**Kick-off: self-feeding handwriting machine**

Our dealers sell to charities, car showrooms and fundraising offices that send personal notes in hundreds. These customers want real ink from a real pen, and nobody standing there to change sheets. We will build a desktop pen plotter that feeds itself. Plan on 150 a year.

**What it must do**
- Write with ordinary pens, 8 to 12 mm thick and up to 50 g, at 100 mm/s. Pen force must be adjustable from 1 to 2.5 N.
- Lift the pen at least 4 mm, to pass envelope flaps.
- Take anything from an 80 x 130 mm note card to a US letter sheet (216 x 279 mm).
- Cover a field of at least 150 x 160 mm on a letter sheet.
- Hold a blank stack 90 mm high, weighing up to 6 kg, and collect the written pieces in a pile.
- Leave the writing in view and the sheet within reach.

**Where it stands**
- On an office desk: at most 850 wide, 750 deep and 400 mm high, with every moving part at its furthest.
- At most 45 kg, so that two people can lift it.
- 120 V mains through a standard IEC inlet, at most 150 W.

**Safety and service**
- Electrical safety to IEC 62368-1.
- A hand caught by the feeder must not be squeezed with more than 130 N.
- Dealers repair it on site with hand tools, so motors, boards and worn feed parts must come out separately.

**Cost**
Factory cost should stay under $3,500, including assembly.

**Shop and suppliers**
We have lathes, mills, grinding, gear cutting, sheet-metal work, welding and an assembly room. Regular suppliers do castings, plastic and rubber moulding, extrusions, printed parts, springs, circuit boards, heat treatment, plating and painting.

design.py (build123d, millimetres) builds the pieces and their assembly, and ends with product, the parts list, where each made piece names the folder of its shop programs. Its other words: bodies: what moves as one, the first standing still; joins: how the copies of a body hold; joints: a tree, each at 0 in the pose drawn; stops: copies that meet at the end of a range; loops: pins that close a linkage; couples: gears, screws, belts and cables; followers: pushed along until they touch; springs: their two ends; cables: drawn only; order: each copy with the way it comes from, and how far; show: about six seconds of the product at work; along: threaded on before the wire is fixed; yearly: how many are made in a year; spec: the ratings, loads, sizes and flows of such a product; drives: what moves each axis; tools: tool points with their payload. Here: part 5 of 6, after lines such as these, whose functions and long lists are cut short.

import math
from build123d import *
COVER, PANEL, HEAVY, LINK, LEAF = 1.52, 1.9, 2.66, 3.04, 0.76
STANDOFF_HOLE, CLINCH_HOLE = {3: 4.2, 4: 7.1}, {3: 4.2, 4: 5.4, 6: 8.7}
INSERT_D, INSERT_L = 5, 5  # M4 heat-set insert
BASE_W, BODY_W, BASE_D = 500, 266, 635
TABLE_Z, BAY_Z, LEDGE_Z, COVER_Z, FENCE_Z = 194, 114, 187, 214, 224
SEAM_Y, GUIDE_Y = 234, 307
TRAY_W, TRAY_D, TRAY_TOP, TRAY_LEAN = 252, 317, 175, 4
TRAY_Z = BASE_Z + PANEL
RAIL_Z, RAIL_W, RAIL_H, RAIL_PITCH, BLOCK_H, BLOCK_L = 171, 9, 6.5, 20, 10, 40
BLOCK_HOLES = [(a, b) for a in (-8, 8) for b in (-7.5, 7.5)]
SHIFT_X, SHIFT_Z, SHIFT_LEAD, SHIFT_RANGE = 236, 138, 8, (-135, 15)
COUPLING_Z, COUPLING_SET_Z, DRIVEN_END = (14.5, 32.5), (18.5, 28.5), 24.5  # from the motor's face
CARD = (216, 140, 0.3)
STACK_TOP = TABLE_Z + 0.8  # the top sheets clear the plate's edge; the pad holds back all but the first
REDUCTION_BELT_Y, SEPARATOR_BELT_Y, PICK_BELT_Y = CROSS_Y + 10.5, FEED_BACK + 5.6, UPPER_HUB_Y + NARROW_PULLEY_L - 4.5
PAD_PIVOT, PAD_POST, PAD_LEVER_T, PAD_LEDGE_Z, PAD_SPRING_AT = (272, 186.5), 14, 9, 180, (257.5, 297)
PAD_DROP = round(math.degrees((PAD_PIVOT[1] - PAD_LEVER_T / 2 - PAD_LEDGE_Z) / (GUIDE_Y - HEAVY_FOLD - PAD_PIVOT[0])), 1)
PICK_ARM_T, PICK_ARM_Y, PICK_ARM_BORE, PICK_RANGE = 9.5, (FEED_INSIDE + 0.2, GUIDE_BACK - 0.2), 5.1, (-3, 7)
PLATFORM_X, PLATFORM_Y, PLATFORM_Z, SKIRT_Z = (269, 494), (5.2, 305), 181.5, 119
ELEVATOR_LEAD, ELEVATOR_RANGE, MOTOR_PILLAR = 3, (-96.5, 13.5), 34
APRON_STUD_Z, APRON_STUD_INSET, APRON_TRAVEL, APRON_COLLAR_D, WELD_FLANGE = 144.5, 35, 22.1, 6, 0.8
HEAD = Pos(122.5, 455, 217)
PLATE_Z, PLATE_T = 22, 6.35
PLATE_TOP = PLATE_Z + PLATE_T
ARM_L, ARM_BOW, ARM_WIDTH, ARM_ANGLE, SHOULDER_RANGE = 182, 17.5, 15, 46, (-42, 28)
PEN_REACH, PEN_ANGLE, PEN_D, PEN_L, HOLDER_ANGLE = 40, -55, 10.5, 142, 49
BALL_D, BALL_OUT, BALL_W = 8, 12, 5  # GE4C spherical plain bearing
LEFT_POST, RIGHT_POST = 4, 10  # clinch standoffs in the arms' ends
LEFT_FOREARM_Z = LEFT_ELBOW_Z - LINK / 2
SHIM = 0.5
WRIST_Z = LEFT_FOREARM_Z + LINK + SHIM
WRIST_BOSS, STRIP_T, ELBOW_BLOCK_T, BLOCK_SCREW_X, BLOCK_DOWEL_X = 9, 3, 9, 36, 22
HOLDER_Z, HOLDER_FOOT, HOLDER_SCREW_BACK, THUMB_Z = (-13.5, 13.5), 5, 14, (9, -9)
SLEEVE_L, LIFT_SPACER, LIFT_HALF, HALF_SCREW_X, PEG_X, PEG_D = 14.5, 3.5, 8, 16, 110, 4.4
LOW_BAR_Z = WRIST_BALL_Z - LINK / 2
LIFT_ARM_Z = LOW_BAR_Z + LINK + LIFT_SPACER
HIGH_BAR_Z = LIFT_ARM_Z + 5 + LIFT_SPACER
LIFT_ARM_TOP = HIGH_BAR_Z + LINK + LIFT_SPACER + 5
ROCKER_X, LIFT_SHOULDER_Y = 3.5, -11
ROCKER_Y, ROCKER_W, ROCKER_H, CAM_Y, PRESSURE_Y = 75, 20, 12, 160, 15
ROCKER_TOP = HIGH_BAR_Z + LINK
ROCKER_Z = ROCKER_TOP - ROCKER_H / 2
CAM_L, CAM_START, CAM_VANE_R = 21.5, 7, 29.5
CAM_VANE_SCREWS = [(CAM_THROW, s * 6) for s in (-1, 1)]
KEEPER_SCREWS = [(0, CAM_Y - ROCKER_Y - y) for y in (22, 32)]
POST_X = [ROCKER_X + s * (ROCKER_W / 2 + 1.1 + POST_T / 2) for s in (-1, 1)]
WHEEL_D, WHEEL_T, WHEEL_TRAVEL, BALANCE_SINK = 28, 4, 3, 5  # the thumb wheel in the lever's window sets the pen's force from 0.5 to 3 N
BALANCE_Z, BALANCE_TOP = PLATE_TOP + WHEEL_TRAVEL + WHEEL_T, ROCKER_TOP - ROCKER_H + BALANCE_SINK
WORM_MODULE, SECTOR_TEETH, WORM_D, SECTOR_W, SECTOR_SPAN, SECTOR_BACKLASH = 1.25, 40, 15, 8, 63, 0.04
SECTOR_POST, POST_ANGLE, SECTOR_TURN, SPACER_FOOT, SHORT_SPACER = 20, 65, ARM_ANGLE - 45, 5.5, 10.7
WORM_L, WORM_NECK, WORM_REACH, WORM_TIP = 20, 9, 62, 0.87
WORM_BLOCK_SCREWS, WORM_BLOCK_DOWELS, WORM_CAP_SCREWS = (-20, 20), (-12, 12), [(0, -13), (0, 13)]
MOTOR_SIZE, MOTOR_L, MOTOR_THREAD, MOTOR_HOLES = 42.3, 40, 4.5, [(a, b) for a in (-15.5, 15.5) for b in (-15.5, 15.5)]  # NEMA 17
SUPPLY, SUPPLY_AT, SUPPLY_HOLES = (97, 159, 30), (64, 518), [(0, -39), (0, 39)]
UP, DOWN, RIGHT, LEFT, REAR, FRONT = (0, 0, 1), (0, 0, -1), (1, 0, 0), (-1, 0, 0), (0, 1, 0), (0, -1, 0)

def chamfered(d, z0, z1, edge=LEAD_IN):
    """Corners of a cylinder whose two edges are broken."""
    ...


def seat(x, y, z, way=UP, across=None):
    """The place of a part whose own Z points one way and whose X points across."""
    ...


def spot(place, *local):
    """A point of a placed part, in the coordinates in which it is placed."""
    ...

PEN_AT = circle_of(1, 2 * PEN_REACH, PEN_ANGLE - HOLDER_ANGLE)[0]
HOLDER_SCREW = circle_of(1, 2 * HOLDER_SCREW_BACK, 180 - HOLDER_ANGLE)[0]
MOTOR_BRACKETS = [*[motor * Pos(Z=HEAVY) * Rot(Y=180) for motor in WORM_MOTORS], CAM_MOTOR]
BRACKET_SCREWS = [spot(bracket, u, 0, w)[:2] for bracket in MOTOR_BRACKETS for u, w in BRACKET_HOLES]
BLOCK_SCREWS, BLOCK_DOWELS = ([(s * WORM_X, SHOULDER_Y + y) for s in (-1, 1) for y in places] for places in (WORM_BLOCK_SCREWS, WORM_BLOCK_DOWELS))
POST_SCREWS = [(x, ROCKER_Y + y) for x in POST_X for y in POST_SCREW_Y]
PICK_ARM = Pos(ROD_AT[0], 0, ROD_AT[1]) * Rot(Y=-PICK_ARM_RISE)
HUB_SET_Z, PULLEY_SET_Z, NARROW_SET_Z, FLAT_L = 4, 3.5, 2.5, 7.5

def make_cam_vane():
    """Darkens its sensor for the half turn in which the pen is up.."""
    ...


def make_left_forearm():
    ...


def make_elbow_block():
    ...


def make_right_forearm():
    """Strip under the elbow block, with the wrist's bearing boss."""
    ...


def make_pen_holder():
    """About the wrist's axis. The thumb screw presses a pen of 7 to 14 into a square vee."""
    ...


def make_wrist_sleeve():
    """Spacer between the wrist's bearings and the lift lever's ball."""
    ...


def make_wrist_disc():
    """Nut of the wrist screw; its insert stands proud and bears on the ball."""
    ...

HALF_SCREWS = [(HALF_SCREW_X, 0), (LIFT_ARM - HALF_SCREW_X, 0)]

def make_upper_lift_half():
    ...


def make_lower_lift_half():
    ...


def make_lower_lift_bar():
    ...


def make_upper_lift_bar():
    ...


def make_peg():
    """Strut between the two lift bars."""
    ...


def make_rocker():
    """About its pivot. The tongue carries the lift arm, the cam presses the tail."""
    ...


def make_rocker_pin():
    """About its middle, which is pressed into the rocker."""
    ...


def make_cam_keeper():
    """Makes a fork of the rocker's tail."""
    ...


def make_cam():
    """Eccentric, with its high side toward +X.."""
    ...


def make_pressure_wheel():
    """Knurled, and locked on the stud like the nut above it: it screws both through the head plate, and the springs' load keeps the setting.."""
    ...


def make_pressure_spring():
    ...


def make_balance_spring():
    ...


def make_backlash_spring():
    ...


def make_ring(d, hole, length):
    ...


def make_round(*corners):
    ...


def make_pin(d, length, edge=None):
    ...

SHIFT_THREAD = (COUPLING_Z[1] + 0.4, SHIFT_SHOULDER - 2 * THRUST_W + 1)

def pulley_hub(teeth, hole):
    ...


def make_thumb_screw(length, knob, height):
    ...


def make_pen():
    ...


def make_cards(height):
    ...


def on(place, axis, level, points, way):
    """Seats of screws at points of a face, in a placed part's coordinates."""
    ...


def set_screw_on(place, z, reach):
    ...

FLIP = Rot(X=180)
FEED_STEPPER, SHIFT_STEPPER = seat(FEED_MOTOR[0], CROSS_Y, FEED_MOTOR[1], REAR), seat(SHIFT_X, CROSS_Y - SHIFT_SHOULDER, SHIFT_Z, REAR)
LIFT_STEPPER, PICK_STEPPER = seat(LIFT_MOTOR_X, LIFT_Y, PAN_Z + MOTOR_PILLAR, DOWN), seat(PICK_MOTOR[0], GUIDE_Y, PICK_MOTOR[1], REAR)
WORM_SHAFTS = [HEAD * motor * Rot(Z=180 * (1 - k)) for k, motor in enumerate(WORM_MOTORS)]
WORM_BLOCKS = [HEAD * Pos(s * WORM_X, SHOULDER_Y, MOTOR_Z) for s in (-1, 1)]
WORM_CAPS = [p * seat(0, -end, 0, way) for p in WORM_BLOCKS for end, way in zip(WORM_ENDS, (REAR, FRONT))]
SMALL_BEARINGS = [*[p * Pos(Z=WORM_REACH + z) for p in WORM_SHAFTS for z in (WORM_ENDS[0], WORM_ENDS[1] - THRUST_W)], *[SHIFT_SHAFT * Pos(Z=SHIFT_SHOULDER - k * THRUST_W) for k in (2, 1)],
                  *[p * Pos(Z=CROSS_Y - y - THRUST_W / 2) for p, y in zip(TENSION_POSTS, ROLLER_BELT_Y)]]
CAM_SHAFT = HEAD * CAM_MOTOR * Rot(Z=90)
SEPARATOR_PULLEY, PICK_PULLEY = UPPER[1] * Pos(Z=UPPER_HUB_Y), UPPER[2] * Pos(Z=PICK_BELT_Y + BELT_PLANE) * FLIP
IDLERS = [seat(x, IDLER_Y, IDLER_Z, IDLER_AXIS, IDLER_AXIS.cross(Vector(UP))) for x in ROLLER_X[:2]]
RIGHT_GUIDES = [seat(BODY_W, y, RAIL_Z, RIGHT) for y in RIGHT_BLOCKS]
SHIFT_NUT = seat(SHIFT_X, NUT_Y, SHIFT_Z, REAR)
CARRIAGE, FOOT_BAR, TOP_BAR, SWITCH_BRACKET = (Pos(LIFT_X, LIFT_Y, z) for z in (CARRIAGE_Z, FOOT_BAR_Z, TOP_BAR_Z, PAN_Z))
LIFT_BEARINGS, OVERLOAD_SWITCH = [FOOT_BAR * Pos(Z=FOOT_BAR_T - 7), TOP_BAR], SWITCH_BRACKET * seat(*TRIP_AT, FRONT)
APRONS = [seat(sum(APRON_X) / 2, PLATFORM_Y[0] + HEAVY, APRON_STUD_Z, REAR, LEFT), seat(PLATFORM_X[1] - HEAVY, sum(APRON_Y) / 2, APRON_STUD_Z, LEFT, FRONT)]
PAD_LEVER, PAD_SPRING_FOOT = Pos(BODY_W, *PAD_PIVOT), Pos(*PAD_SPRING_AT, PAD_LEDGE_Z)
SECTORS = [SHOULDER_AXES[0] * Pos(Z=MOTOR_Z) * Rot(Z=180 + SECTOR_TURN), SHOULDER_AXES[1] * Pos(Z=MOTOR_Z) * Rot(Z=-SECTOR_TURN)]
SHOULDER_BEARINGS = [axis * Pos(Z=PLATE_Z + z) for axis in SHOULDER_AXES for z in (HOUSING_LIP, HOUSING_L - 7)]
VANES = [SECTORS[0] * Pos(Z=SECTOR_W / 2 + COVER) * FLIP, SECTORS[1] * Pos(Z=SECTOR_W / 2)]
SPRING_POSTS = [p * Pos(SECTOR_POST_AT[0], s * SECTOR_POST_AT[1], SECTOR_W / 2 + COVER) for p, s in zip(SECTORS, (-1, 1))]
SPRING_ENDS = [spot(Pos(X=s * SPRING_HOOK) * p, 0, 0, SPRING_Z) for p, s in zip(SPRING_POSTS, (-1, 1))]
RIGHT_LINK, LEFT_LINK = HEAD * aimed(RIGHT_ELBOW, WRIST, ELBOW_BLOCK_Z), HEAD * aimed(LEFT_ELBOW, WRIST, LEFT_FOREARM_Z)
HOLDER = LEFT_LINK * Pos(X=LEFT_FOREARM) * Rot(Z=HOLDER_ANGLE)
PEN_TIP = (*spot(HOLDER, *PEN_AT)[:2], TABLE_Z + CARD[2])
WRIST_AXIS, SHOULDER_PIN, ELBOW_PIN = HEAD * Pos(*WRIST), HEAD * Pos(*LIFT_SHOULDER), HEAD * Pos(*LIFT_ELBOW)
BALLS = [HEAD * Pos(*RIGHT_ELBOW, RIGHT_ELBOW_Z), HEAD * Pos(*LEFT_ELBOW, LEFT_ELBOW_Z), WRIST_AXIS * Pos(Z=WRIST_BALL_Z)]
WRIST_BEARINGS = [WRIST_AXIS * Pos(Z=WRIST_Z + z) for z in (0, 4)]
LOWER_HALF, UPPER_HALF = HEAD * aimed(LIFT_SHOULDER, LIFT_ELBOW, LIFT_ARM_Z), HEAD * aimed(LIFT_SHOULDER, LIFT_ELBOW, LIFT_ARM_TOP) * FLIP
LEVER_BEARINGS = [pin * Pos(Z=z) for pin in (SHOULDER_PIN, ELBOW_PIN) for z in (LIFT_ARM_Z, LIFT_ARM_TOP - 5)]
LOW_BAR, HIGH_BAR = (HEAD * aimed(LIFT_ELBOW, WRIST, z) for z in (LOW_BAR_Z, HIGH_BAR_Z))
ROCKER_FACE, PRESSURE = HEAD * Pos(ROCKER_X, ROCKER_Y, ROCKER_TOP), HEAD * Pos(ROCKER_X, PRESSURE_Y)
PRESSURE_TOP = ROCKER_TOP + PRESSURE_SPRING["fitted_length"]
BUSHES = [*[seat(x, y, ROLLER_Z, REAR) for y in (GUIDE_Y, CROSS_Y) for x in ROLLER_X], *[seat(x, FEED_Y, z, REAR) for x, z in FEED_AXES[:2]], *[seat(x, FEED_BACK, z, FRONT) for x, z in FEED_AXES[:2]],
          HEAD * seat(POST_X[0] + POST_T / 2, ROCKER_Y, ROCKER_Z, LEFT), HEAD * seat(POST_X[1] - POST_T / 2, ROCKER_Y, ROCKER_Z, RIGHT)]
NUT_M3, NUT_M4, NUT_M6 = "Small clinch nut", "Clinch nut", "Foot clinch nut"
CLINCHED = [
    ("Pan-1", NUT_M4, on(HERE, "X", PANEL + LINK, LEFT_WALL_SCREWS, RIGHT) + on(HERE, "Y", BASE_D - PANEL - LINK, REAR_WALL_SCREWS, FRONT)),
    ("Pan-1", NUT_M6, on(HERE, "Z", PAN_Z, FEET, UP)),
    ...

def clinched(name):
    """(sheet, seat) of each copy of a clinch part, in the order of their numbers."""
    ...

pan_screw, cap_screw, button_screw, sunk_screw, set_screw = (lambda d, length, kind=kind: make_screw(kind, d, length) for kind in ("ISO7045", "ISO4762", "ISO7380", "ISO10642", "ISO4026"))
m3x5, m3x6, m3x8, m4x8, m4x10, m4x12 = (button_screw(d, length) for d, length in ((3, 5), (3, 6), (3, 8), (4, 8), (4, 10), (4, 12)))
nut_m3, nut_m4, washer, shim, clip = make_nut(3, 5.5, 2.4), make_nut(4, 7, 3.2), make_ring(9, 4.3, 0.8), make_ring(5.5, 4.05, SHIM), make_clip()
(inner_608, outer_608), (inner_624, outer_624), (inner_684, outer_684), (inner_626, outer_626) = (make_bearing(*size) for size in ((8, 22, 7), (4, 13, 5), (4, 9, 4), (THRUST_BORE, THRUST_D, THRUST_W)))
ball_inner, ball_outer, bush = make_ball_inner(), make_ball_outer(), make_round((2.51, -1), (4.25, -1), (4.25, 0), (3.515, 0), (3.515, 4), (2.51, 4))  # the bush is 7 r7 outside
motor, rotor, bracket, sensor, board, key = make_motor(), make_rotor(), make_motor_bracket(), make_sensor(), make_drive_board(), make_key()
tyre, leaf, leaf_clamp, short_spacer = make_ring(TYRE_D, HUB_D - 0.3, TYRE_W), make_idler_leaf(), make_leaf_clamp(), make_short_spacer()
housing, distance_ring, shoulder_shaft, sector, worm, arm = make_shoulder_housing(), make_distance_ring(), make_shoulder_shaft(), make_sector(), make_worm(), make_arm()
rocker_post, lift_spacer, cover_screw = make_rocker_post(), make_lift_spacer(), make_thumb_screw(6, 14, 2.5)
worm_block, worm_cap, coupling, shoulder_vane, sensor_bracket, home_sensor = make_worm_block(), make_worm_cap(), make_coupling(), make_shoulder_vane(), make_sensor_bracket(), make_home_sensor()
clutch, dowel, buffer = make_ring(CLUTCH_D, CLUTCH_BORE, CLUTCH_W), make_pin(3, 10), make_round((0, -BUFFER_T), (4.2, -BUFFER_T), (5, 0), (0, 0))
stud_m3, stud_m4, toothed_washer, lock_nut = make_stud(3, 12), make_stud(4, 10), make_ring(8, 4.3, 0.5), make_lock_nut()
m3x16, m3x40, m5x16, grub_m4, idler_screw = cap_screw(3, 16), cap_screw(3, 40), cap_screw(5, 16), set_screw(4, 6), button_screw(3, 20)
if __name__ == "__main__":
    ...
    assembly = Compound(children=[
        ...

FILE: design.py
        *[p * sector for p in SECTORS],  # Sector
        *[p * seat(-9.4, 0, 0, LEFT) * grub_m4 for p in SECTORS],  # Sector set screw
        *[p * shoulder_vane for p in VANES],  # Shoulder vane
        *[p * Pos(Z=SECTOR_W / 2 + COVER) * m4x8 for p in SECTORS],  # Preload screw
        *[p * short_spacer for p in SPRING_POSTS],  # Short spacer
        *[p * Pos(Z=SPACER_FOOT + 1) * bush for p in SPRING_POSTS],  # Hook bush
        *[p * Pos(Z=SHORT_SPACER) * make_ring(9, 3.2, 0.8) for p in SPRING_POSTS],  # Hook washer
        *[p * Pos(Z=SHORT_SPACER + 0.8) * cap_screw(3, 20) for p in SPRING_POSTS],  # Spring post
        seat(*SPRING_ENDS[0], RIGHT) * make_backlash_spring(),  # Backlash spring-1
        *[HEAD * p * bracket for p in MOTOR_BRACKETS],  # Motor bracket
        *[p * m4x12 for p in on(HEAD, "Z", PLATE_Z, BRACKET_SCREWS, DOWN)],  # Bracket screw
        *[p * Pos(Z=WORM_REACH) * worm for p in WORM_SHAFTS],  # Worm
        *[p * worm_block for p in WORM_BLOCKS],  # Worm block
        *[p * button_screw(4, 14) for p in on(HEAD, "Z", PLATE_Z, BLOCK_SCREWS, DOWN)],  # Worm block screw
        *[p * dowel for p in on(HEAD, "Z", PLATE_Z, BLOCK_DOWELS, UP)],  # Worm block dowel
        *[p * worm_cap for p in WORM_CAPS],  # Worm cap
        *[p * m3x6 for cap in WORM_CAPS for p in on(cap, "Z", PANEL, WORM_CAP_SCREWS, UP)],  # Worm cap screw
        CAM_SHAFT * Pos(Z=CAM_START) * make_cam(),  # Cam-1
        CAM_SHAFT * Pos(Z=CAM_START + CAM_L) * make_cam_vane(),  # Cam vane-1
        *[p * m3x8 for p in on(CAM_SHAFT, "Z", CAM_START + CAM_L + COVER, CAM_VANE_SCREWS, UP)],  # Cam vane screw
        set_screw_on(CAM_SHAFT, 10.5, 10) * set_screw(3, 8),  # Cam set screw-1
        HEAD * Pos(ROCKER_X, ROCKER_Y, ROCKER_Z) * make_rocker(),  # Rocker-1
        ROCKER_FACE * make_cam_keeper(),  # Cam keeper-1
        *[ROCKER_FACE * Pos(*p, PANEL) * m3x8 for p in KEEPER_SCREWS],  # Keeper screw
        HEAD * seat(ROCKER_X, ROCKER_Y, ROCKER_Z, RIGHT) * make_rocker_pin(),  # Rocker pin-1
        *[HEAD * Pos(x, ROCKER_Y, PLATE_TOP) * rocker_post for x in POST_X],  # Rocker post
        *[p * m4x12 for p in on(HEAD, "Z", PLATE_Z, POST_SCREWS, DOWN)],  # Rocker post screw
        PRESSURE * Pos(Z=PLATE_Z + 60) * make_round((0, -60), *chamfered(4, -60, 0, 0.48), (0, 0)),  # Pressure stud-1
        PRESSURE * Pos(Z=BALANCE_Z - WHEEL_T) * make_pressure_wheel(),  # Pressure wheel-1
        PRESSURE * Pos(Z=BALANCE_Z) * make_balance_spring(),  # Balance spring-1
        PRESSURE * Pos(Z=ROCKER_TOP) * make_pressure_spring(),  # Pressure spring-1
        PRESSURE * Pos(Z=PRESSURE_TOP) * make_round((2, 0), (4, 0), (4, 5.2), (8, 5.2), (8, 9.2), (2, 9.2)),  # Pressure nut-1

        *[p * ball_inner for p in BALLS],  # Pivot ball
        *[p * ball_outer for p in BALLS],  # Pivot race
        BALLS[0] * Pos(Z=-BALL_W / 2 - RIGHT_POST) * make_ring(STANDOFF_HOLE[4], 4, RIGHT_POST),  # Right elbow post-1
        BALLS[1] * Pos(Z=-BALL_W / 2 - LEFT_POST) * make_ring(STANDOFF_HOLE[4], 4, LEFT_POST),  # Left elbow post-1
        BALLS[0] * Pos(Z=BALL_W / 2) * m4x12,  # Right elbow screw-1
        BALLS[1] * Pos(Z=BALL_W / 2) * m4x10,  # Left elbow screw-1
        RIGHT_LINK * make_elbow_block(),  # Elbow block-1
        RIGHT_LINK * make_right_forearm(),  # Right forearm-1
        RIGHT_LINK * Pos(BLOCK_SCREW_X, 0, ELBOW_BLOCK_T) * button_screw(4, 14),  # Elbow block screw-1
        RIGHT_LINK * Pos(BLOCK_DOWEL_X, 0, -STRIP_T) * make_pin(3, 8),  # Elbow block dowel-1
        LEFT_LINK * make_left_forearm(),  # Left forearm-1
        HOLDER * make_pen_holder(),  # Pen holder-1
        HOLDER * Pos(*HOLDER_SCREW, LINK) * m3x8,  # Holder screw-1
        HOLDER * seat(PEN_AT[0] + 1.5, PEN_AT[1] - PEN_D / 2 - 20, THUMB_Z[0], FRONT) * make_thumb_screw(20, 12, 5),  # Pen screw-1
        Pos(*PEN_TIP) * make_pen(),  # Pen-1
        WRIST_AXIS * Pos(Z=LEFT_FOREARM_Z - HOLDER_FOOT) * FLIP * cap_screw(4, 40),  # Wrist screw-1
        WRIST_AXIS * Pos(Z=WRIST_Z - SHIM) * shim,  # Shim-1
        *[p * inner_684 for p in WRIST_BEARINGS],  # Inner ring 684
        *[p * outer_684 for p in WRIST_BEARINGS],  # Outer ring 684
        WRIST_AXIS * Pos(Z=WRIST_Z + 8) * make_wrist_sleeve(),  # Wrist sleeve-1
        BALLS[2] * Pos(Z=BALL_W / 2) * make_wrist_disc(),  # Wrist disc-1
        BALLS[2] * Pos(Z=BALL_W / 2 + INSERT_L) * make_round((2, 0), (2, -INSERT_L), (INSERT_D / 2, -INSERT_L), (INSERT_D / 2, 0)),  # Insert-1
        LOWER_HALF * make_lower_lift_half(),  # Lower lift half-1
        UPPER_HALF * make_upper_lift_half(),  # Upper lift half-1
        *[p * m3x16 for p in on(LOWER_HALF, "Z", 3.2, HALF_SCREWS, DOWN)],  # Lift half screw
        *[p * inner_624 for p in LEVER_BEARINGS],  # Inner ring 624
        *[p * outer_624 for p in LEVER_BEARINGS],  # Outer ring 624
        *[p * Pos(Z=z) * lift_spacer for p in (SHOULDER_PIN, ELBOW_PIN) for z in (HIGH_BAR_Z - LIFT_SPACER, HIGH_BAR_Z + LINK)],  # Lift spacer
        *[p * Pos(Z=LIFT_ARM_Z - LIFT_SPACER) * lift_spacer for p in (ELBOW_PIN, SHOULDER_PIN)],  # Lift spacer
        *[p * Pos(Z=LIFT_ARM_TOP) * shim for p in (SHOULDER_PIN, ELBOW_PIN)],  # Shim
        *[p * Pos(Z=LIFT_ARM_TOP + SHIM) * lock_nut for p in (SHOULDER_PIN, ELBOW_PIN)],  # Lever nut
        SHOULDER_PIN * Pos(Z=LIFT_ARM_Z - LIFT_SPACER) * FLIP * cap_screw(4, 30),  # Lift shoulder screw-1
        ELBOW_PIN * Pos(Z=LOW_BAR_Z) * FLIP * cap_screw(4, 35),  # Lift elbow screw-1
        LOW_BAR * make_lower_lift_bar(),  # Lower lift bar-1
        HIGH_BAR * make_upper_lift_bar(),  # Upper lift bar-1
        LOW_BAR * Pos(PEG_X, 0, LINK) * make_peg(),  # Peg-1

        Pos(0, GUIDE_Y - 0.5, TABLE_Z) * make_cards(CARD[2]),  # Card-1
        Pos(BODY_W + 1, GUIDE_Y - 0.5, PLATFORM_Z) * make_cards(STACK_TOP - PLATFORM_Z),  # Blank stack-1
        Pos(4 - TRAY_W, 311, TRAY_Z + 0.05) * make_cards(7),  # Written stack-1
    ])


def copies(name, *numbers):
    """Names of copies: the numbers given, or a (first, last) run."""
    runs = [range(n[0], n[1] + 1) if isinstance(n, tuple) else [n] for n in numbers or [1]]
    return [f"{name}-{k}" for run in runs for k in run]


def ones(*names):
    return [f"{name}-1" for name in names]


def made(name, material, finish, **more):
    return {name: {"folder": name.lower().replace(" ", "_"), "material": material, "finish": finish, **more}}


def bought(what, *names, **more):
    return {name: {"bought": what, **more} for name in names}


def tapped(d, pitch, start, end, male=False):
    return {"male": male, "d": d, "pitch": pitch, "from": list(start), "to": list(end)}


def put(names, way=UP, travel=40, **more):
    return {"put": [names] if isinstance(names, str) else names, "from": list(way), "travel": travel, **more}


def via(names, *moves):
    return {"put": [names] if isinstance(names, str) else names, "path": [list(move) for move in moves]}


def group(name, first, *steps):
    return {"group": name, "steps": [{"put": [first] if isinstance(first, str) else first}, *steps]}


def wound(name):
    """An endless belt is looped over its pulleys while they are off their shafts, or while its motor stands at the slack end of its slots."""
    return {"put": [name], "in_place": "wound"}


def hinge(name, carrier, at, axis, moves=None, **more):
    return {"name": name, "type": "hinge", "on": carrier, "moves": moves or name, "at": at, "axis": axis, **more}


def bearing(size, k):
    return [f"Inner ring {size}-{k}", f"Outer ring {size}-{k}"]


def stepper(k):
    return [f"Stepper-{k}", f"Stepper rotor-{k}"]


def pivot(k):
    return [f"Pivot ball-{k}", f"Pivot race-{k}"]


def facing(place, *local):
    """A direction of a placed part, in the product's coordinates."""
    return tuple(round(a - b, 4) for a, b in zip(spot(place, *local), spot(place)))


def clinched_in(*sheets):
    """(copy, the way it is pressed in from) of the clinch parts in these sheets."""
    names = dict.fromkeys(part for _, part, _ in CLINCHED)
    return [(f"{name}-{k + 1}", facing(p, 0, 0, -1 if "stud" in name else 1)) for name in names for k, (sheet, p) in enumerate(clinched(name)) if sheet in sheets]


def hardware(*sheets):
    return [copy for copy, _ in clinched_in(*sheets)]


def clinch(sheet):
    """The steps that press a sheet's nuts and studs in, one for each side."""
    parts = clinched_in(sheet)
    return [put([copy for copy, side in parts if side == way], way, 13 if any("stud" in copy for copy, side in parts if side == way) else 3) for way in dict.fromkeys(side for _, side in parts)]


def with_hardware(sheet, *steps):
    """A group named after its sheet."""
    return group(sheet.lower(), f"{sheet}-1", *clinch(f"{sheet}-1"), *steps)


STEEL, STAINLESS, FREE_STAINLESS, ALUMINIUM, BRASS, ACETAL = "steel DC01", "stainless steel 304", "stainless steel 303", "aluminium 6061-T6", "brass C360", "acetal (POM)"
WHITE, ZINC = "#eeefee paint", "zinc steel"
MOTOR_THREADS = [tapped(3, 0.5, (*p, 0), (*p, -MOTOR_THREAD)) for p in MOTOR_HOLES]
STEPPER = "NEMA 17 stepper motor 42 x 40, 0.4 N m, 1.2 A"
SHIFT_UNIT = "lead screw Tr8x8 x 220 with machined end and brass flange nut"
GUIDE, LEAD_SCREW, COLUMN_GUIDE = "miniature linear guide MGN9H", "lead screw Tr12x3 with machined ends and bronze flange nut", "linear guide: hardened shaft 12 h6 with long ball bushing LM12LUU"
pulley_thread = lambda teeth, hole, z=PULLEY_SET_Z: [tapped(3, 0.5, (pulley_hub(teeth, hole), 0, z), (hole / 2, 0, z))]

PIECES = {
    **{k: v for name in ("Pan", "Front shell", "Bulkhead", "Back wall", "Top tie", "Cleat", "Right wall", "Cross wall", "Left wall", "Rear wall", "Left rail cover", "Right rail cover", "Rear deck", "Middle deck",
                         "Transport cover", "Sensor hood", "Tray", "Tray tab", "Platform", "Head cover") for k, v in made(name, STEEL, WHITE).items()},
    **{k: v for name in ("Tray bracket", "Leaf clamp", "Left cheek", "Right cheek", "Motor bracket", "Cam keeper", "Cable carrier", "Worm cap", "Shoulder vane", "Cam vane", "Sensor bracket",
                         "Limit vane", "Switch bracket") for k, v in made(name, STEEL, ZINC).items()},
    **{k: v for name in ("Back stop", "Head floor") for k, v in made(name, STEEL, "blackened steel").items()},
    **{k: v for name in ("Writing plate", "Feed housing", "Feed cheek", "Curl guard", "Guide wire") for k, v in made(name, STAINLESS, "stainless steel").items()},
    **{k: v for name in ("Roller shaft", "Upper shaft", "Guide rod", "Shoulder shaft", "Preload sleeve", "Lift spacer", "Idler sleeve", "Short spacer", "Short tension post", "Long tension post", "Rocker pin")
       for k, v in made(name, FREE_STAINLESS, "stainless steel").items()},
    **{k: v for name in ("Elevator bar", "Foot bar", "Elevator carriage", "Motor pillar", "Roller hub", "Worm block", "Thrust block", "Guard spacer", "Nut bracket",
                         "Shoulder housing", "Distance ring", "Rocker post") for k, v in made(name, ALUMINIUM, "aluminium").items()},
    **{k: v for name in ("Head plate", "Rocker", "Arm", "Left forearm", "Right forearm", "Elbow block", "Pen holder", "Lower lift half", "Upper lift half", "Lower lift bar", "Upper lift bar", "Wrist sleeve", "Rod hub", "Pressure wheel")
       for k, v in made(name, ALUMINIUM, "black anodised").items()},
    **{k: v for name in ("Wrist disc", "Peg", "Cam", "Idler") for k, v in made(name, ACETAL, "white plastic").items()},
    **{k: v for name in ("End block", "Pick hub", "Separator hub", "Pick arm") for k, v in made(name, ACETAL, "#2a2b2e plastic").items()},
    **{k: v for name in ("Pad lever", "Spring seat", "Apron collar") for k, v in made(name, BRASS, "brass").items()},
    **made("Front apron", ALUMINIUM, WHITE), **made("Side apron", ALUMINIUM, WHITE),
    **made("Front platform arm", "structural steel S355", ZINC), **made("Rear platform arm", "structural steel S355", ZINC),
    **made("Pick shaft", "stainless steel 420", "stainless steel"), **made("Separator shaft", "stainless steel 420", "stainless steel"),
    **made("Worm", "case-hardening steel 16MnCr5", "steel"), **made("Sector", "phosphor bronze", "bronze"),
    **made("Idler leaf", "stainless spring steel 301", "stainless steel", flexible=True), **made("Separator pad", "rubber NR", "black rubber"),
    **{k: v for name in ("Pressure", "Balance", "Backlash", "Pick", "Pad", "Overload") for k, v in made(f"{name} spring", "spring steel", "steel").items()},
    **made("Overlay", "PET", "#e9dfc8 plastic"), **made("Drive board", "FR4", "green plastic"),

    **bought("ISO7045 M4x6", "Plate screw", "Deck screw", finish=ZINC), **bought("ISO7045 M4x8", "Left wall screw", "Rear wall screw", finish=ZINC), **bought("ISO7045 M4x10", "Platform front screw", finish=ZINC),
    **bought("ISO7045 M5x20", "Guard screw", finish=ZINC),
    **bought("STUD M3x6", "Short stud"), **bought("STUD M3x8", "Hood stud"), **bought("ISO7380 M3x5", "Transport cover screw", "Guide block screw", "Display screw", "Limit sensor screw", "Hinge screw", finish=ZINC),
    **bought("ISO7380 M3x6", "Post screw", "Cheek screw", "Carrier screw", "Motor screw", "Leaf screw", "Supply screw", "Inlet screw", "Board screw", "Tension screw", "Worm cap screw", "Pad screw", "Limit vane screw", finish=ZINC),
    **bought("ISO7380 M3x8", "End block screw", "Arm screw", "Keeper screw", "Sensor screw", "Sensor bracket screw", "Cam vane screw"), **bought("ISO7380 M3x8", "Holder screw", finish="blackened steel"),
    **bought("ISO7380 M3x10", "Elevator nut screw", "Switch screw"), **bought("ISO7380 M3x20", "Idler screw"),
    **bought("ISO7380 M4x8", "Tab screw", "Floor screw", "Left cover screw", "Right cover screw", "Preload screw", finish=ZINC),
    **bought("ISO7380 M4x10", "Nut bracket screw", "Left elbow screw", finish=ZINC),

    **bought("ISO7380 M4x12", "Foot bar screw", "Tie screw", "Head plate screw", "Rocker post screw", "Bracket screw", "Right elbow screw", finish=ZINC),
    **bought("ISO7380 M4x14", "Elbow block screw", "Worm block screw", finish="blackened steel"),
    **bought("ISO4762 M3x8", "Left rail screw", "Right rail screw"), **bought("ISO4762 M3x10", "Shift nut screw", "Housing screw"), **bought("ISO4762 M3x16", "Lift half screw"), **bought("ISO4762 M3x55", "Thrust block screw"),
    **bought("ISO4762 M3x20", "Spring post"), **bought("ISO10642 M3x12", "Height sensor screw"), **bought("large washer ISO 7093 M3", "Hook washer", finish=ZINC),
    **bought("ISO4762 M3x40", "Pillar screw"), **bought("ISO4762 M4x30", "Lift shoulder screw", finish=ZINC), **bought("ISO4762 M4x35", "Lift elbow screw", finish=ZINC), **bought("ISO4762 M4x40", "Wrist screw", finish=ZINC),
    **bought("ISO4762 M5x16", "Platform arm screw"), **bought("ISO10642 M3x8", "Top bar screw", "Back stop screw"), **bought("ISO10642 M3x8", "Platform screw", finish=WHITE),
    **bought("ISO4026 M3x3", "Hub set screw", "Wire set screw"), **bought("ISO4026 M3x4", "Separator set screw"), **bought("ISO4026 M3x5", "Pulley set screw", "Coupling screw"), **bought("ISO4026 M3x6", "Rod set screw"),
    **bought("ISO4026 M3x8", "Cam set screw"), **bought("ISO4026 M4x6", "Sector set screw"), **bought("ISO4032 M3", "Idler nut", "Sensor nut", "Hood nut", "Apron nut"), **bought("ISO4032 M4", "Earth nut", "Tray nut", "Housing nut"),
    **bought("ISO10511 M4", "Rod nut", "Lever nut", finish=ZINC), **bought("CLINCH M3", NUT_M3), **bought("CLINCH M4", NUT_M4), **bought("CLINCH M6", NUT_M6), **bought("INSERT M4x5", "Insert"),
    **bought("ISO7089 M4", "Housing washer"), **bought("DIN466 M4", "Pressure nut"), **bought("ROD M4x60", "Pressure stud"), **bought("DIN6799 4", "Clip"),
    **bought("ISO4035 M6", "Thrust nut"), **bought("ISO2338 3x10", "Worm block dowel"), **bought("FOOT 10x1.5", "Platform buffer"),
    **bought("ISO2338 3x8", "Elbow block dowel"), **bought("STUD M3x12", "Plate stud", "Cheek stud", "Sensor stud"),
    **bought("STUD M4x10", "Tray stud", "Housing stud", "Earth stud"), **bought("STANDOFF M4x4", "Left elbow post"), **bought("STANDOFF M4x10", "Right elbow post"),
    **bought("STANDOFF M3x6", "Display post"), **bought("STANDOFF M3x10", "Board post"), **bought("STANDOFF M3x18", "Left cover post"), **bought("STANDOFF M3x32", "Transport cover post"),
    **bought("STANDOFF M3x14", "Pad post"), **bought("STANDOFF M4x22", "Plate post"), **bought("SWITCH rocker", "Rocker switch"),
    **{f"{ring} ring {size}": {"bought": f"BEARING {size}"} for size in (608, 624, 626, 684) for ring in ("Inner", "Outer")},
    **bought("spherical plain bearing GE4C 4 x 12 x 5", "Pivot ball", "Pivot race", finish="steel", material="bearing steel 100Cr6"),
    **bought("toothed lock washer DIN 6797 M4", "Toothed washer", finish=ZINC), **bought("shim ring 6 x 10 x 0.5", "Thrust shim", finish="steel"), **bought("shim ring 4 x 5.5 x 0.5", "Shim", finish="steel"),
    **bought("sintered bronze flanged bush 5 x 7 x 5", "Bush", "Hook bush", finish="bronze", material="sintered bronze"),
    **bought("one-way roller clutch 5 x 11 x 5.4 with fluted shell", "Clutch", finish="steel"), **bought("self-adhesive flat cable clamp 18 x 10", "Cable clamp", finish="white plastic", material="PA6"),
    **bought("rubber foot 30 x 15 with M6 stud", "Foot", finish="black rubber", grams=18, threads=[tapped(6, 1, (0, 0, 0), (0, 0, 8), True)]),
    **bought("flat knurled thumb screw M4x6", "Head cover screw", finish=ZINC, threads=[tapped(4, 0.7, (0, 0, 0), (0, 0, -6), True)]),
    **bought("flat thumb screw M4x5 with 12 mm white knob", "Deck knob", finish="white plastic", grams=1.5, threads=[tapped(4, 0.7, (0, 0, 0), (0, 0, -5), True)]),
    **bought("thumb screw M4x20 with 12 mm knob", "Pen screw", finish="blackened steel", grams=3, threads=[tapped(4, 0.7, (0, 0, 0), (0, 0, -20), True)]),
    **bought("tip-ignition weld pin ISO 13918 UT 3 x 8", "Spring stud", finish="stainless steel", material=STAINLESS),
    **bought("tip-ignition weld stud ISO 13918 PT M3 x 10", "Apron stud", finish="steel", threads=[tapped(3, 0.5, (0, 0, 1.5), (0, 0, 10), True)]),
    **{name: {"bought": f"{part} of a loose-pin butt hinge 25 x 38", "finish": "stainless steel", "material": STAINLESS}
       for name, part in (("Floor hinge", "drilled half"), ("Cover hinge", "weld-on half"), ("Hinge pin", "knurled pin"))},
    **bought("nylon snap bushing for a 16 mm hole", "Cable bushing", finish="black plastic", material="PA6"),
    **bought("nylon flat cable grommet for a 22 x 8 slot, panel 2.7", "Cheek grommet", finish="white plastic", material="PA6"),
    **bought("nylon flat cable grommet for a 22 x 8 slot, panel 1.9", "Floor grommet", finish="white plastic", material="PA6"),
    **bought("self-adhesive nylon grommet edging, panel 1.9", "Edging", finish="white plastic", material="PA6"),
    **bought(STEPPER, "Stepper", finish="blackened steel", grams=272, threads=MOTOR_THREADS), **bought(STEPPER, "Stepper rotor", finish="steel", grams=9),
    **bought("flexible beam coupling 5 to 5, 16 x 18", "Coupling", finish="aluminium", grams=8, threads=[tapped(3, 0.5, (8, 0, z), (2.5, 0, z)) for z in COUPLING_SET_Z]),
    **bought(SHIFT_UNIT, "Shift screw", finish="steel", grams=75, threads=[tapped(6, 1, (0, 0, SHIFT_THREAD[0]), (0, 0, SHIFT_THREAD[1]), True)]),
    **bought(SHIFT_UNIT, "Shift nut", finish="brass", grams=14), **bought(LEAD_SCREW, "Elevator screw", finish="steel", grams=115), **bought(LEAD_SCREW, "Elevator nut", finish="bronze", grams=42),
    **bought(GUIDE, "Left rail", finish="steel", grams=152), **bought(GUIDE, "Right rail", finish="steel", grams=95),
    **bought(GUIDE, "Guide block", finish="steel", grams=26, threads=[tapped(3, 0.5, (*p, BLOCK_H), (*p, BLOCK_H - 3)) for p in BLOCK_HOLES]),
    **bought(COLUMN_GUIDE, "Column", finish="steel", grams=165), **bought(COLUMN_GUIDE, "Ball bushing", finish="steel", grams=80),
    **bought("timing pulley GT2, 20 teeth, bore 5", "Small pulley", finish="aluminium", grams=6, threads=pulley_thread(20, 5)),
    **bought("timing pulley GT2, 16 teeth, bore 5", "Separator pulley", finish="aluminium", grams=4, threads=pulley_thread(16, 5, NARROW_SET_Z)),
    **bought("timing pulley GT2, 28 teeth, bore 5", "Pick pulley", finish="aluminium", grams=9, threads=pulley_thread(28, 5)),
    **bought("timing pulley GT2, 40 teeth, bore 5", "Feed pulley", finish="aluminium", grams=19, threads=pulley_thread(40, 5)),
    **bought("timing pulley GT2, 40 teeth, bore 8", "Elevator pulley", finish="aluminium", grams=15, threads=pulley_thread(40, 8, NARROW_SET_Z)),
    **bought("timing belt 200-2GT-6", "Reduction belt", finish="black rubber", material="rubber CR"), **bought("timing belt 252-2GT-6", "Roller belt", finish="black rubber", material="rubber CR"),
    **bought("timing belt 280-2GT-6", "Separator belt", finish="black rubber", material="rubber CR"), **bought("timing belt 120-2GT-6", "Pick belt", finish="black rubber", material="rubber CR"),
    **bought("feed tyre 16 x 10", "Tyre", finish="black rubber", material="rubber EPDM"), **bought("grooved pick tyre 27 x 14", "Pick tyre", finish="black rubber", material="rubber EPDM"),
    **bought("separator tyre 16 x 9", "Separator tyre", finish="black rubber", material="rubber EPDM"), **bought("microcellular polyurethane foam tyre 17 x 10", "Entry tyre", finish="black rubber", material="foam"),
    **bought("reflective optical sensor 5 V, open collector, range 6 mm", "Sensor", finish="black plastic", grams=2),
    **bought("slotted optical switch 5 V, open collector, light-ON, 5 mm gap, 0.5 mm aperture", "Home sensor", "Limit sensor", finish="black plastic", grams=2),
    **bought("flat slotted optical switch 5 V, open collector, light-ON, 8 mm gap", "Pick sensor", finish="black plastic", grams=3),
    **bought("sealed snap switch 18.5 x 5.3 with leaf and leads, normally closed, gold contacts", "Overload switch", finish="black plastic", grams=2),
    **bought("enclosed power supply 100-240 V to 24 V 6.5 A 150 W", "Power supply", finish="aluminium", grams=480, threads=[tapped(3, 0.5, (*p, 0), (*p, 4)) for p in SUPPLY_HOLES]),
    **bought("IEC C14 mains inlet with switch and fuse T 3.15 A", "Mains inlet", finish="black plastic", grams=30),
    **bought("5 in touch display with processor, 5 V 2 W", "Display", finish="#101114 plastic", grams=150),
    **bought("self-adhesive membrane key 17 x 16", "Key", finish="#f4f4f2 plastic", grams=0.5),
    **bought("dome indicator lamp M16, LED 5 V", "Lamp", finish="#d8141e plastic", grams=8, threads=[tapped(16, 1, (0, 0, 0), (0, 0, -12), True)]),
    **bought("panel nut M16x1", "Lamp nut", finish="brass", threads=[tapped(16, 1, (0, 0, 0), (0, 0, 3))]),
    **bought("snap-in panel socket USB type A", "Front socket", finish="black plastic", material="PA6", grams=5), **bought("snap-in panel socket USB type B", "Side socket", finish="black plastic", material="PA6", grams=6),
    **bought("gel pen", "Pen", finish="white plastic", grams=12), **bought("card 8.5 x 5.5 in", "Card", finish="#f3f2fa paint", material="card", grams=7, prop=True),
    **bought("stack of blank cards", "Blank stack", finish="#f3f2fa paint", material="card", grams=320, prop=True),
    **bought("stack of written cards", "Written stack", finish="#f3f2fa paint", material="card", grams=170, prop=True),
}

BODIES = {
    "frame": ["Pan-1"],
    "head": [*ones("Left cheek", "Right cheek", "Nut bracket", "Shift nut", "Head floor", "Head plate", "Head cover", "Overlay", "Display", "Lamp", "Lamp nut", "Front socket", "Side socket", "Rocker switch",
                   "Pressure stud", "Pressure nut", "Pressure spring", "Balance spring", "Backlash spring", "Cable carrier", "Pressure wheel"), *copies("Carrier screw", 1, 2),
             *copies("Cable clamp", (2, 8)), *copies("Cheek grommet", 1, 2), "Floor grommet-1", *copies("Floor hinge", 1, 2), *copies("Cover hinge", 1, 2), *copies("Hinge pin", 1, 2), *copies("Hinge screw", (1, 4)),
             *hardware(*ones("Left cheek", "Right cheek", "Head floor"), *copies("Motor bracket", (1, 3)), *copies("Sensor bracket", 1, 2)),
             *copies("Guide block", (1, 4)), *copies("Guide block screw", (1, 16)), *copies("Nut bracket screw", 1, 2), *copies("Shift nut screw", (1, 4)), *copies("Floor screw", (1, 5)),
             *copies("Plate post", (1, 4)), *copies("Head plate screw", (1, 4)), *copies("Head cover screw", 1, 2), *copies("Key", (1, 5)), *copies("Display post", (1, 4)), *copies("Display screw", (1, 4)),
             *copies("Board post", (5, 8)), "Drive board-2", *copies("Board screw", (5, 8)), *copies("Home sensor", (1, 3)), *copies("Sensor screw", (1, 6)), *copies("Shoulder housing", 1, 2),
             *copies("Sensor bracket", 1, 2), *copies("Sensor bracket screw", (1, 4)), *copies("Worm block", 1, 2), *copies("Worm block screw", (1, 4)), *copies("Worm block dowel", (1, 4)),
             *copies("Worm cap", (1, 4)), *copies("Worm cap screw", (1, 8)), *copies("Outer ring 626", (1, 4)),
             *copies("Housing screw", (1, 6)), *copies("Outer ring 608", (1, 4)), *copies("Distance ring", 1, 2), *copies("Motor bracket", (1, 3)), *copies("Bracket screw", (1, 6)),
             *copies("Stepper", (1, 3)), *copies("Motor screw", (1, 12)), *copies("Rocker post", 1, 2), *copies("Rocker post screw", (1, 4)), *copies("Bush", 11, 12)],
    **{f"{side} arm": [*[f"{name}-{k}" for name in ("Arm", "Shoulder shaft", "Sector", "Sector set screw", "Preload sleeve", "Shoulder vane", "Preload screw", "Spring post", "Short spacer", "Hook bush", "Hook washer", "Pivot ball")],
                       *copies("Arm screw", (4 * k - 3, 4 * k)), *copies("Inner ring 608", 2 * k - 1, 2 * k), *ones(*more)]
       for k, side, more in ((1, "right", ("Right elbow post", "Right elbow screw")), (2, "left", ("Left elbow post", "Left elbow screw")))},
    **{f"{side} worm": [*[f"{name}-{k}" for name in ("Stepper rotor", "Worm", "Coupling")], *copies("Coupling screw", 2 * k - 1, 2 * k), *copies("Inner ring 626", 2 * k - 1, 2 * k)]
       for k, side in ((1, "right"), (2, "left"))},
    "right forearm": [*ones("Elbow block", "Right forearm", "Elbow block screw", "Elbow block dowel", "Pivot race"), *copies("Outer ring 684", 1, 2), *hardware("Right forearm-1")],
    "left forearm": [*ones("Left forearm", "Pen holder", "Holder screw", "Pen screw", "Pen", "Wrist screw", "Shim", "Wrist sleeve", "Wrist disc"), "Insert-1", "Pivot race-2", "Pivot ball-3", *copies("Inner ring 684", 1, 2)],
    "cam": ["Stepper rotor-3", *ones("Cam", "Cam set screw", "Cam vane"), *copies("Cam vane screw", 1, 2)],
    "rocker": [*copies("Keeper screw", 1, 2), *ones("Rocker", "Rocker pin", "Cam keeper", "Lift shoulder screw", "Lever nut"), *copies("Inner ring 624", 1, 2), *copies("Lift spacer", 1, 2, 6), "Shim-2"],
    "lift arm": [*ones("Lower lift half", "Upper lift half"), *copies("Lift half screw", 1, 2), *copies("Outer ring 624", (1, 4))],
    "lift forearm": [*ones("Lower lift bar", "Upper lift bar", "Peg", "Lift elbow screw"), "Lever nut-2", "Shim-3", "Pivot race-3", *copies("Inner ring 624", 3, 4), *copies("Lift spacer", (3, 5))],
    "shift screw": ["Stepper rotor-6", *ones("Shift screw", "Thrust shim", "Thrust nut"), "Coupling-3", *copies("Coupling screw", 5, 6), *copies("Inner ring 626", 5, 6)],
    "platform": [*ones("Platform", "Elevator carriage", "Elevator nut", "Front platform arm", "Rear platform arm", "Platform front screw", "Back stop", "Blank stack"), *copies("Ball bushing", 1, 2),
                 *copies("Elevator nut screw", (1, 4)), *copies("Platform arm screw", (1, 4)), *copies("Platform screw", 1, 2), *copies("Back stop screw", 1, 2), *hardware("Platform-1"),
                 "Limit vane-1", *copies("Limit vane screw", 1, 2), *copies("Apron stud", (1, 4)), *copies("Apron collar", (1, 4)), *copies("Apron nut", (1, 4))],
    "front apron": ["Front apron-1"],
    "side apron": ["Side apron-1"],
    "elevator screw": [*ones("Elevator screw", "Elevator pulley", "Overload spring", "Spring seat"), "Pulley set screw-10", *copies("Inner ring 608", 5, 6)],
    "elevator motor": ["Stepper rotor-5", "Small pulley-6", "Pulley set screw-6"],
    "feed motor": ["Stepper rotor-4", "Small pulley-1", "Pulley set screw-1"],
    **{body: [*[f"{name}-{k}" for name in ("Roller shaft", "Roller hub", "Tyre", "Clip", "Hub set screw")], *copies("Small pulley", *pulleys), *copies("Pulley set screw", *pulleys), *more]
       for k, body, pulleys, more in ((1, "exit roller", [5], []), (2, "middle roller", [2, 4], ["Feed pulley-1", "Pulley set screw-9"]), (3, "entry roller", [3], []))},
    "entry tensioner": ["Outer ring 626-7"],
    "exit tensioner": ["Outer ring 626-8"],
    "upper roller": ["Upper shaft-1", "Roller hub-4", "Entry tyre-1", "Hub set screw-4"],
    "pick motor": ["Stepper rotor-7", "Small pulley-7", "Pulley set screw-7"],
    "separator roller": [*ones("Separator shaft", "Separator hub", "Separator tyre", "Separator pulley", "Separator set screw"), "Clutch-2", "Small pulley-8", "Pulley set screw-8"],
    "pick arm": ones("Pick arm", "Pick belt"),
    "pad lever": ones("Pad lever", "Separator pad"),
    "pick wheel": [*ones("Pick shaft", "Pick pulley", "Pick hub", "Pick tyre", "Clutch"), "Pulley set screw-11", *copies("Clip", 4, 5)],
    "exit idler": ["Idler-1"],
    "middle idler": ["Idler-2"],
    "card": ["Card-1"],
}

WELDS = [("Front shell", "Pan"), ("Back wall", "Pan"), ("Back wall", "Front shell"), ("Bulkhead", "Pan"), ("Bulkhead", "Front shell"), ("Bulkhead", "Back wall"), ("Right wall", "Pan"),
         ("Right wall", "Back wall"), ("Cross wall", "Pan"), ("Cross wall", "Right wall"), ("Cleat", "Back wall"), ("Top tie", "Front shell"), ("Top tie", "Back wall"), ("Feed cheek", "Feed housing")]
PRESSED = {
    "Pan-1": copies("Board post", (1, 4)), "Left wall-1": ["Left cover post-1"], "Right wall-1": ["Transport cover post-1"], "Bulkhead-1": ["Pad post-1"],
    "Back wall-1": copies("Bush", (1, 3)), "Cross wall-1": copies("Bush", (4, 6)), "Feed housing-1": copies("Bush", (7, 10)),
    **{f"Roller hub-{k}": [f"Tyre-{k}"] for k in (1, 2, 3)}, "Roller hub-4": ["Entry tyre-1"], "Separator hub-1": ["Separator tyre-1", "Clutch-2"], "Pick hub-1": ones("Pick tyre", "Clutch"),
    "Worm-1": copies("Inner ring 626", 1, 2), "Worm-2": copies("Inner ring 626", 3, 4), "Head plate-1": copies("Worm block dowel", (1, 4)),
    "Foot bar-1": ["Outer ring 608-5"], "Elevator bar-1": ["Outer ring 608-6"], "Wrist disc-1": ["Insert-1"], **{f"Floor hinge-{k}": [f"Hinge pin-{k}"] for k in (1, 2)},
    "Head floor-1": [*copies("Plate post", (1, 4)), *copies("Board post", (5, 8))], "Head cover-1": copies("Display post", (1, 4)),
    "Shoulder housing-1": copies("Outer ring 608", 1, 2), "Shoulder housing-2": copies("Outer ring 608", 3, 4), "Arm-1": ["Right elbow post-1"], "Arm-2": ["Left elbow post-1"],
    "Rocker post-1": ["Bush-11"], "Rocker post-2": ["Bush-12"], "Rocker-1": ["Rocker pin-1"], "Elbow block-1": ones("Pivot race", "Elbow block dowel"), "Left forearm-1": ["Pivot race-2"],
    "Right forearm-1": copies("Outer ring 684", 1, 2), "Lower lift half-1": copies("Outer ring 624", 1, 3), "Upper lift half-1": copies("Outer ring 624", 2, 4),
    "Lower lift bar-1": ["Pivot race-3"], "Upper lift bar-1": ["Peg-1"],
}
# All set screws, the preload screws, the thrust nut, the aprons' nuts, the pressure wheel and its nut, and the screws of the linkage go in with medium threadlocker
# The worms and both lead screws are greased with lithium grease
JOINS = [
    *[[f"{a}-1", f"{b}-1", "weld"] for a, b in WELDS], ["Cleat-2", "Back wall-1", "weld"],  # spot welds; the shell's end is a fillet on the back wall
    ["Spring stud-1", "Feed housing-1", "weld"], *[[part, "Platform-1", "weld"] for part in copies("Apron stud", (1, 4))],  # they leave no mark outside
    *[[part, "Head cover-1", "weld"] for part in copies("Cover hinge", 1, 2)],
    *[[part, holder, "press"] for holder, parts in PRESSED.items() for part in parts],
    *[[part, sheet, "press"] for sheet in dict.fromkeys(sheet for sheet, _, _ in CLINCHED) for part in hardware(sheet)],
    ["Clutch-1", "Pick shaft-1", "press"], ["Clutch-2", "Separator shaft-1", "press"],
    *[[part, "Head cover-1", "glue"] for part in ("Overlay-1", *copies("Key", (1, 5)))], ["Separator pad-1", "Pad lever-1", "glue"], ["Edging-1", "Right wall-1", "glue"],
    *[[f"Cable clamp-{k}", holder, "glue"] for k, holder in enumerate(ones("Pan", *["Cable carrier"] * 3, *["Right cheek"] * 2, *["Head floor"] * 2), 1)],
    *[[part, "Pan-1", "glue"] for part in copies("Platform buffer", (1, 4))],
    *[[f"{part}-{k}", holder, "glue"] for part, holder in (("Ball bushing", "Elevator carriage-1"), ("Column", "Foot bar-1")) for k in (1, 2)],  # retaining compound, set with the guide lined up
    *[[part, "Head cover-1", "snap"] for part in ones("Front socket", "Side socket", "Rocker switch")],
    *[[part, "Right cheek-1", "snap"] for part in copies("Cheek grommet", 1, 2)], ["Floor grommet-1", "Head floor-1", "snap"],
    *[[f"Cable bushing-{k + 1}", wall, "snap"] for k, wall in enumerate(ones("Back wall", "Back wall", "Cross wall", "Cross wall", "Right wall"))],
    ["Written stack-1", "Tray-1", "rests"], ["Blank stack-1", "Platform-1", "rests"],
]

HEAD_FORWARD = {"head shift": -100}  # further back, the controller keeps the pen ahead of the guide wire and the feed head
JOINTS = [
    {"name": "head shift", "type": "slide", "on": "frame", "moves": "head", "at": spot(RIGHT_GUIDES[0]), "axis": REAR, "range": SHIFT_RANGE},
    hinge("shift screw", "frame", spot(SHIFT_NUT), REAR),
    hinge("right shoulder", "head", spot(SHOULDER_BEARINGS[0]), UP, "right arm", range=SHOULDER_RANGE, after=HEAD_FORWARD),
    hinge("left shoulder", "head", spot(SHOULDER_BEARINGS[2]), DOWN, "left arm", range=SHOULDER_RANGE, after=HEAD_FORWARD),
    hinge("right worm", "head", spot(SMALL_BEARINGS[0]), FRONT), hinge("left worm", "head", spot(SMALL_BEARINGS[2]), FRONT),
    {"name": "right elbow", "type": "ball", "on": "right arm", "moves": "right forearm", "at": spot(BALLS[0]), "axis": UP, "range": {"tilt": [-5, 5], "lean": [-5, 5], "turn": [-50, 50]}},
    hinge("wrist", "right forearm", spot(WRIST_BEARINGS[1]), UP, "left forearm"),
    hinge("pen lift", "head", spot(CAM_SHAFT), LEFT, "cam", range=[0, 180]),
    hinge("rocker", "head", spot(HEAD, ROCKER_X, ROCKER_Y, ROCKER_Z), LEFT),
    hinge("lift shoulder", "rocker", spot(LEVER_BEARINGS[1]), UP, "lift arm"), hinge("lift elbow", "lift arm", spot(LEVER_BEARINGS[3]), UP, "lift forearm"),
    {"name": "elevator", "type": "slide", "on": "frame", "moves": "platform", "at": spot(CARRIAGE), "axis": UP, "range": ELEVATOR_RANGE},
    *[{"name": name, "type": "slide", "on": "platform", "moves": name, "at": spot(p), "axis": UP, "range": [0, APRON_TRAVEL]} for name, p in zip(("front apron", "side apron"), APRONS)],
    hinge("elevator screw", "frame", spot(LIFT_BEARINGS[0]), UP), hinge("elevator motor", "frame", spot(LIFT_STEPPER), UP),
    hinge("paper feed", "frame", spot(BUSHES[1]), FRONT, "middle roller"), hinge("feed motor", "frame", spot(FEED_STEPPER), FRONT),
    hinge("exit roller", "frame", spot(BUSHES[0]), FRONT), hinge("entry roller", "frame", spot(BUSHES[2]), FRONT),
    *[hinge(name, "frame", spot(p), FRONT) for name, p in zip(("entry tensioner", "exit tensioner", "upper roller", "pick motor"), (*SMALL_BEARINGS[6:], BUSHES[6], PICK_STEPPER))],
    *[hinge(name, "frame", spot(p), facing(p, 0, 0, -1)) for name, p in zip(("exit idler", "middle idler"), IDLERS)],
    hinge("sheet pick", "frame", spot(BUSHES[7]), REAR, "separator roller"),
    hinge("pick arm", "frame", spot(PICK_ARM, 0, PICK_BELT_Y, 0), FRONT, range=PICK_RANGE), hinge("pick wheel", "pick arm", spot(PICK_PULLEY), REAR),
    hinge("pad lever", "frame", spot(PAD_LEVER, -PAD_POST / 2), RIGHT, range=[-PAD_DROP, 0]),
    {"name": "card", "type": "slide", "on": "frame", "moves": "card", "at": (CARD[0] / 2, GUIDE_Y - 5, TABLE_Z), "axis": LEFT, "range": [0, 220], "loose": True},  # the rollers carry it by friction
]

COUPLES = [
    {"follows": "right worm", "drive": "right shoulder", "ratio": -SECTOR_TEETH, "between": ["Worm-1", "Sector-1"]},
    {"follows": "left worm", "drive": "left shoulder", "ratio": -SECTOR_TEETH, "between": ["Worm-2", "Sector-2"]},
    {"follows": "shift screw", "drive": "head shift", "ratio": -360 / SHIFT_LEAD, "between": ["Shift screw-1", "Shift nut-1"], "unit": True},
    {"follows": "elevator screw", "drive": "elevator", "ratio": -360 / ELEVATOR_LEAD, "between": ["Elevator screw-1", "Elevator nut-1"], "unit": True},
    {"follows": "elevator motor", "drive": "elevator screw", "between": ["Small pulley-6", "Elevator pulley-1"], "belt": "Reduction belt-2"},
    {"follows": "feed motor", "drive": "paper feed", "between": ["Small pulley-1", "Feed pulley-1"], "belt": "Reduction belt-1"},
    {"follows": "entry roller", "drive": "paper feed", "between": ["Small pulley-3", "Small pulley-2"], "belt": "Roller belt-1"},
    {"follows": "exit roller", "drive": "paper feed", "between": ["Small pulley-5", "Small pulley-4"], "belt": "Roller belt-2"},
    {"follows": "upper roller", "drive": "entry roller", "between": ["Entry tyre-1", "Tyre-3"], "friction": True},
    {"follows": "pick motor", "drive": "sheet pick", "between": ["Small pulley-7", "Small pulley-8"], "belt": "Separator belt-1"},
    {"follows": "pick wheel", "drive": "sheet pick", "between": ["Pick pulley-1", "Separator pulley-1"], "belt": "Pick belt-1"},
]

ORDER = [
    {"put": ["Pan-1"]}, *clinch("Pan-1"), put(copies("Board post", (1, 4)), DOWN, 15),
    with_hardware("Back wall"), put("@back wall", UP, 60), put(copies("Cleat", 1, 2), FRONT, 30), put("Front shell-1", FRONT, 320),
    with_hardware("Bulkhead", put("Pad post-1", RIGHT, 15)), put("@bulkhead", UP, 200), with_hardware("Top tie"), put("@top tie", UP, 70),
    with_hardware("Right wall", put("Transport cover post-1", LEFT)), put("@right wall", UP, 220), with_hardware("Cross wall"), via("@cross wall", (0, 13, 0), (0, 0, 200)),
    put(copies("Foot", (1, 5)), DOWN, 15), put(copies("Toothed washer", 1, 2)), put(copies("Earth nut", 1, 2)), put("Cable clamp-1"), put(copies("Platform buffer", (1, 4))),
    group("pad lever", "Pad lever-1", put("Separator pad-1"), put("Pad spring-1", DOWN)), put("@pad lever", LEFT, 20), put("Pad screw-1", LEFT, 10), via("Edging-1", (0, 30, 0), (20, 0, 0)),
    via(copies("Bush", (1, 3)), (0, -10, 0), (0, 0, 60)), via(copies("Bush", (4, 6)), (0, -50, 0), (0, 0, 60)),
    via(copies("Cable bushing", 1, 2), (0, -30, 0), (-50, 0, 0), (0, 0, 170)), put(copies("Cable bushing", 3, 4), REAR, 230), put("Cable bushing-5", RIGHT, 10),
    via("Power supply-1", (0, 0, 20), (-130, 0, 0)), put(copies("Supply screw", 1, 2), DOWN, 10), via("Drive board-1", (0, 0, 40), (-230, 0, 0)), put(copies("Board screw", (1, 4)), UP, 200),
    via(stepper(7), (0, -26, 0), (0, 0, 150)), put(copies("Motor screw", (17, 20)), REAR, 10), put("Small pulley-7", REAR, 25), put("Pulley set screw-7", LEFT, 10),
    group("thrust block", "Thrust block-1", put(bearing(626, 5), REAR, 15), put(bearing(626, 6), REAR, 15)), via("@thrust block", (0, -45, 0), (0, 0, 110)),
    group("shift nut", "Nut bracket-1", put("Shift nut-1", FRONT, 20), put(copies("Shift nut screw", (1, 4)), FRONT, 15)), via("@shift nut", (-50, 0, 0), (0, 0, 100)),
    put("Shift screw-1", REAR, 250), put("Thrust shim-1", FRONT, 20), put("Thrust nut-1", FRONT, 20), via(copies("Motor pillar", (5, 8)), (0, -25, 0), (0, 0, 110)),
    group("shift motor", stepper(6), put("Coupling-3", REAR, 15), put("Coupling screw-5", LEFT, 10)), via("@shift motor", (0, -10, 0), (-100, 0, 0), (0, -12, 0), (0, 0, 110)),
    put(copies("Thrust block screw", (1, 4)), REAR, 60), put("Coupling screw-6", LEFT, 10),
    group("cable carrier", "Cable carrier-1", put("Cable clamp-2", DOWN), put(copies("Cable clamp", 3, 4), RIGHT)), put("@cable carrier", REAR, 70), put(copies("Carrier screw", 1, 2), REAR, 10),
    via(stepper(4), (0, -62, 0), (0, 0, 150)), put(copies("Motor screw", (13, 16)), REAR, 10),
    *[step for k, length in ((7, "Short"), (8, "Long")) for step in (group(f"tensioner {k}", f"{length} tension post-1", put(bearing(626, k), FRONT, 10), put(f"Clip-{k - 1}", LEFT, 10)), via(f"@tensioner {k}", (0, -45, 0), (0, 0, 60)))],
    put(copies("Tension screw", 1, 2), REAR, 10),
    via(copies("Small pulley", 2, 3), (0, -45, 0), (0, 0, 50)), wound("Roller belt-1"), via(copies("Small pulley", 4, 5), (0, -45, 0), (0, 0, 50)), wound("Roller belt-2"),
    put(copies("Roller shaft", (1, 3)), REAR, 170), put(copies("Pulley set screw", (2, 5)), UP, 10),
    *[step for k in (1, 2, 3) for step in (group(f"roller {k}", f"Roller hub-{k}", put(f"Tyre-{k}", REAR, 15)), put(f"@roller {k}", FRONT, 25),
                                           put(f"Hub set screw-{k}", UP, 10), put(f"Clip-{k}", DOWN, 10))],
    *[step for k, p in enumerate(IDLERS, 1) for step in (
        group(f"idler {k}", f"Idler leaf-{k}", *[put(f"{name}-{k}", facing(p, 0, 0, -1)) for name in ("Idler sleeve", "Idler", "Idler screw")], put(f"Idler nut-{k}", facing(p, 0, 0, 1), 10)),
        via(f"@idler {k}", (0, -0.5, 0), (0, 0, 0.5)), put(f"Leaf clamp-{k}", FRONT, 1), put(copies("Leaf screw", 2 * k - 1, 2 * k), REAR, 10))],
    put(["Small pulley-1", "Feed pulley-1"], REAR, 25), put("Pulley set screw-1", RIGHT, 10), put("Pulley set screw-9", UP, 10), wound("Reduction belt-1"),

    group("carriage", "Elevator carriage-1", put(copies("Ball bushing", 1, 2)), put("Elevator nut-1", DOWN), put(copies("Elevator nut screw", (1, 4)), DOWN, 15)),
    *[via(names, (-120, 0, 0), (0, 0, 170)) for names in (copies("Limit sensor", 1, 2), copies("Limit sensor screw", (1, 4)))],
    group("foot bar", "Foot bar-1", put(bearing(608, 5))), put("@foot bar", DOWN, 15),
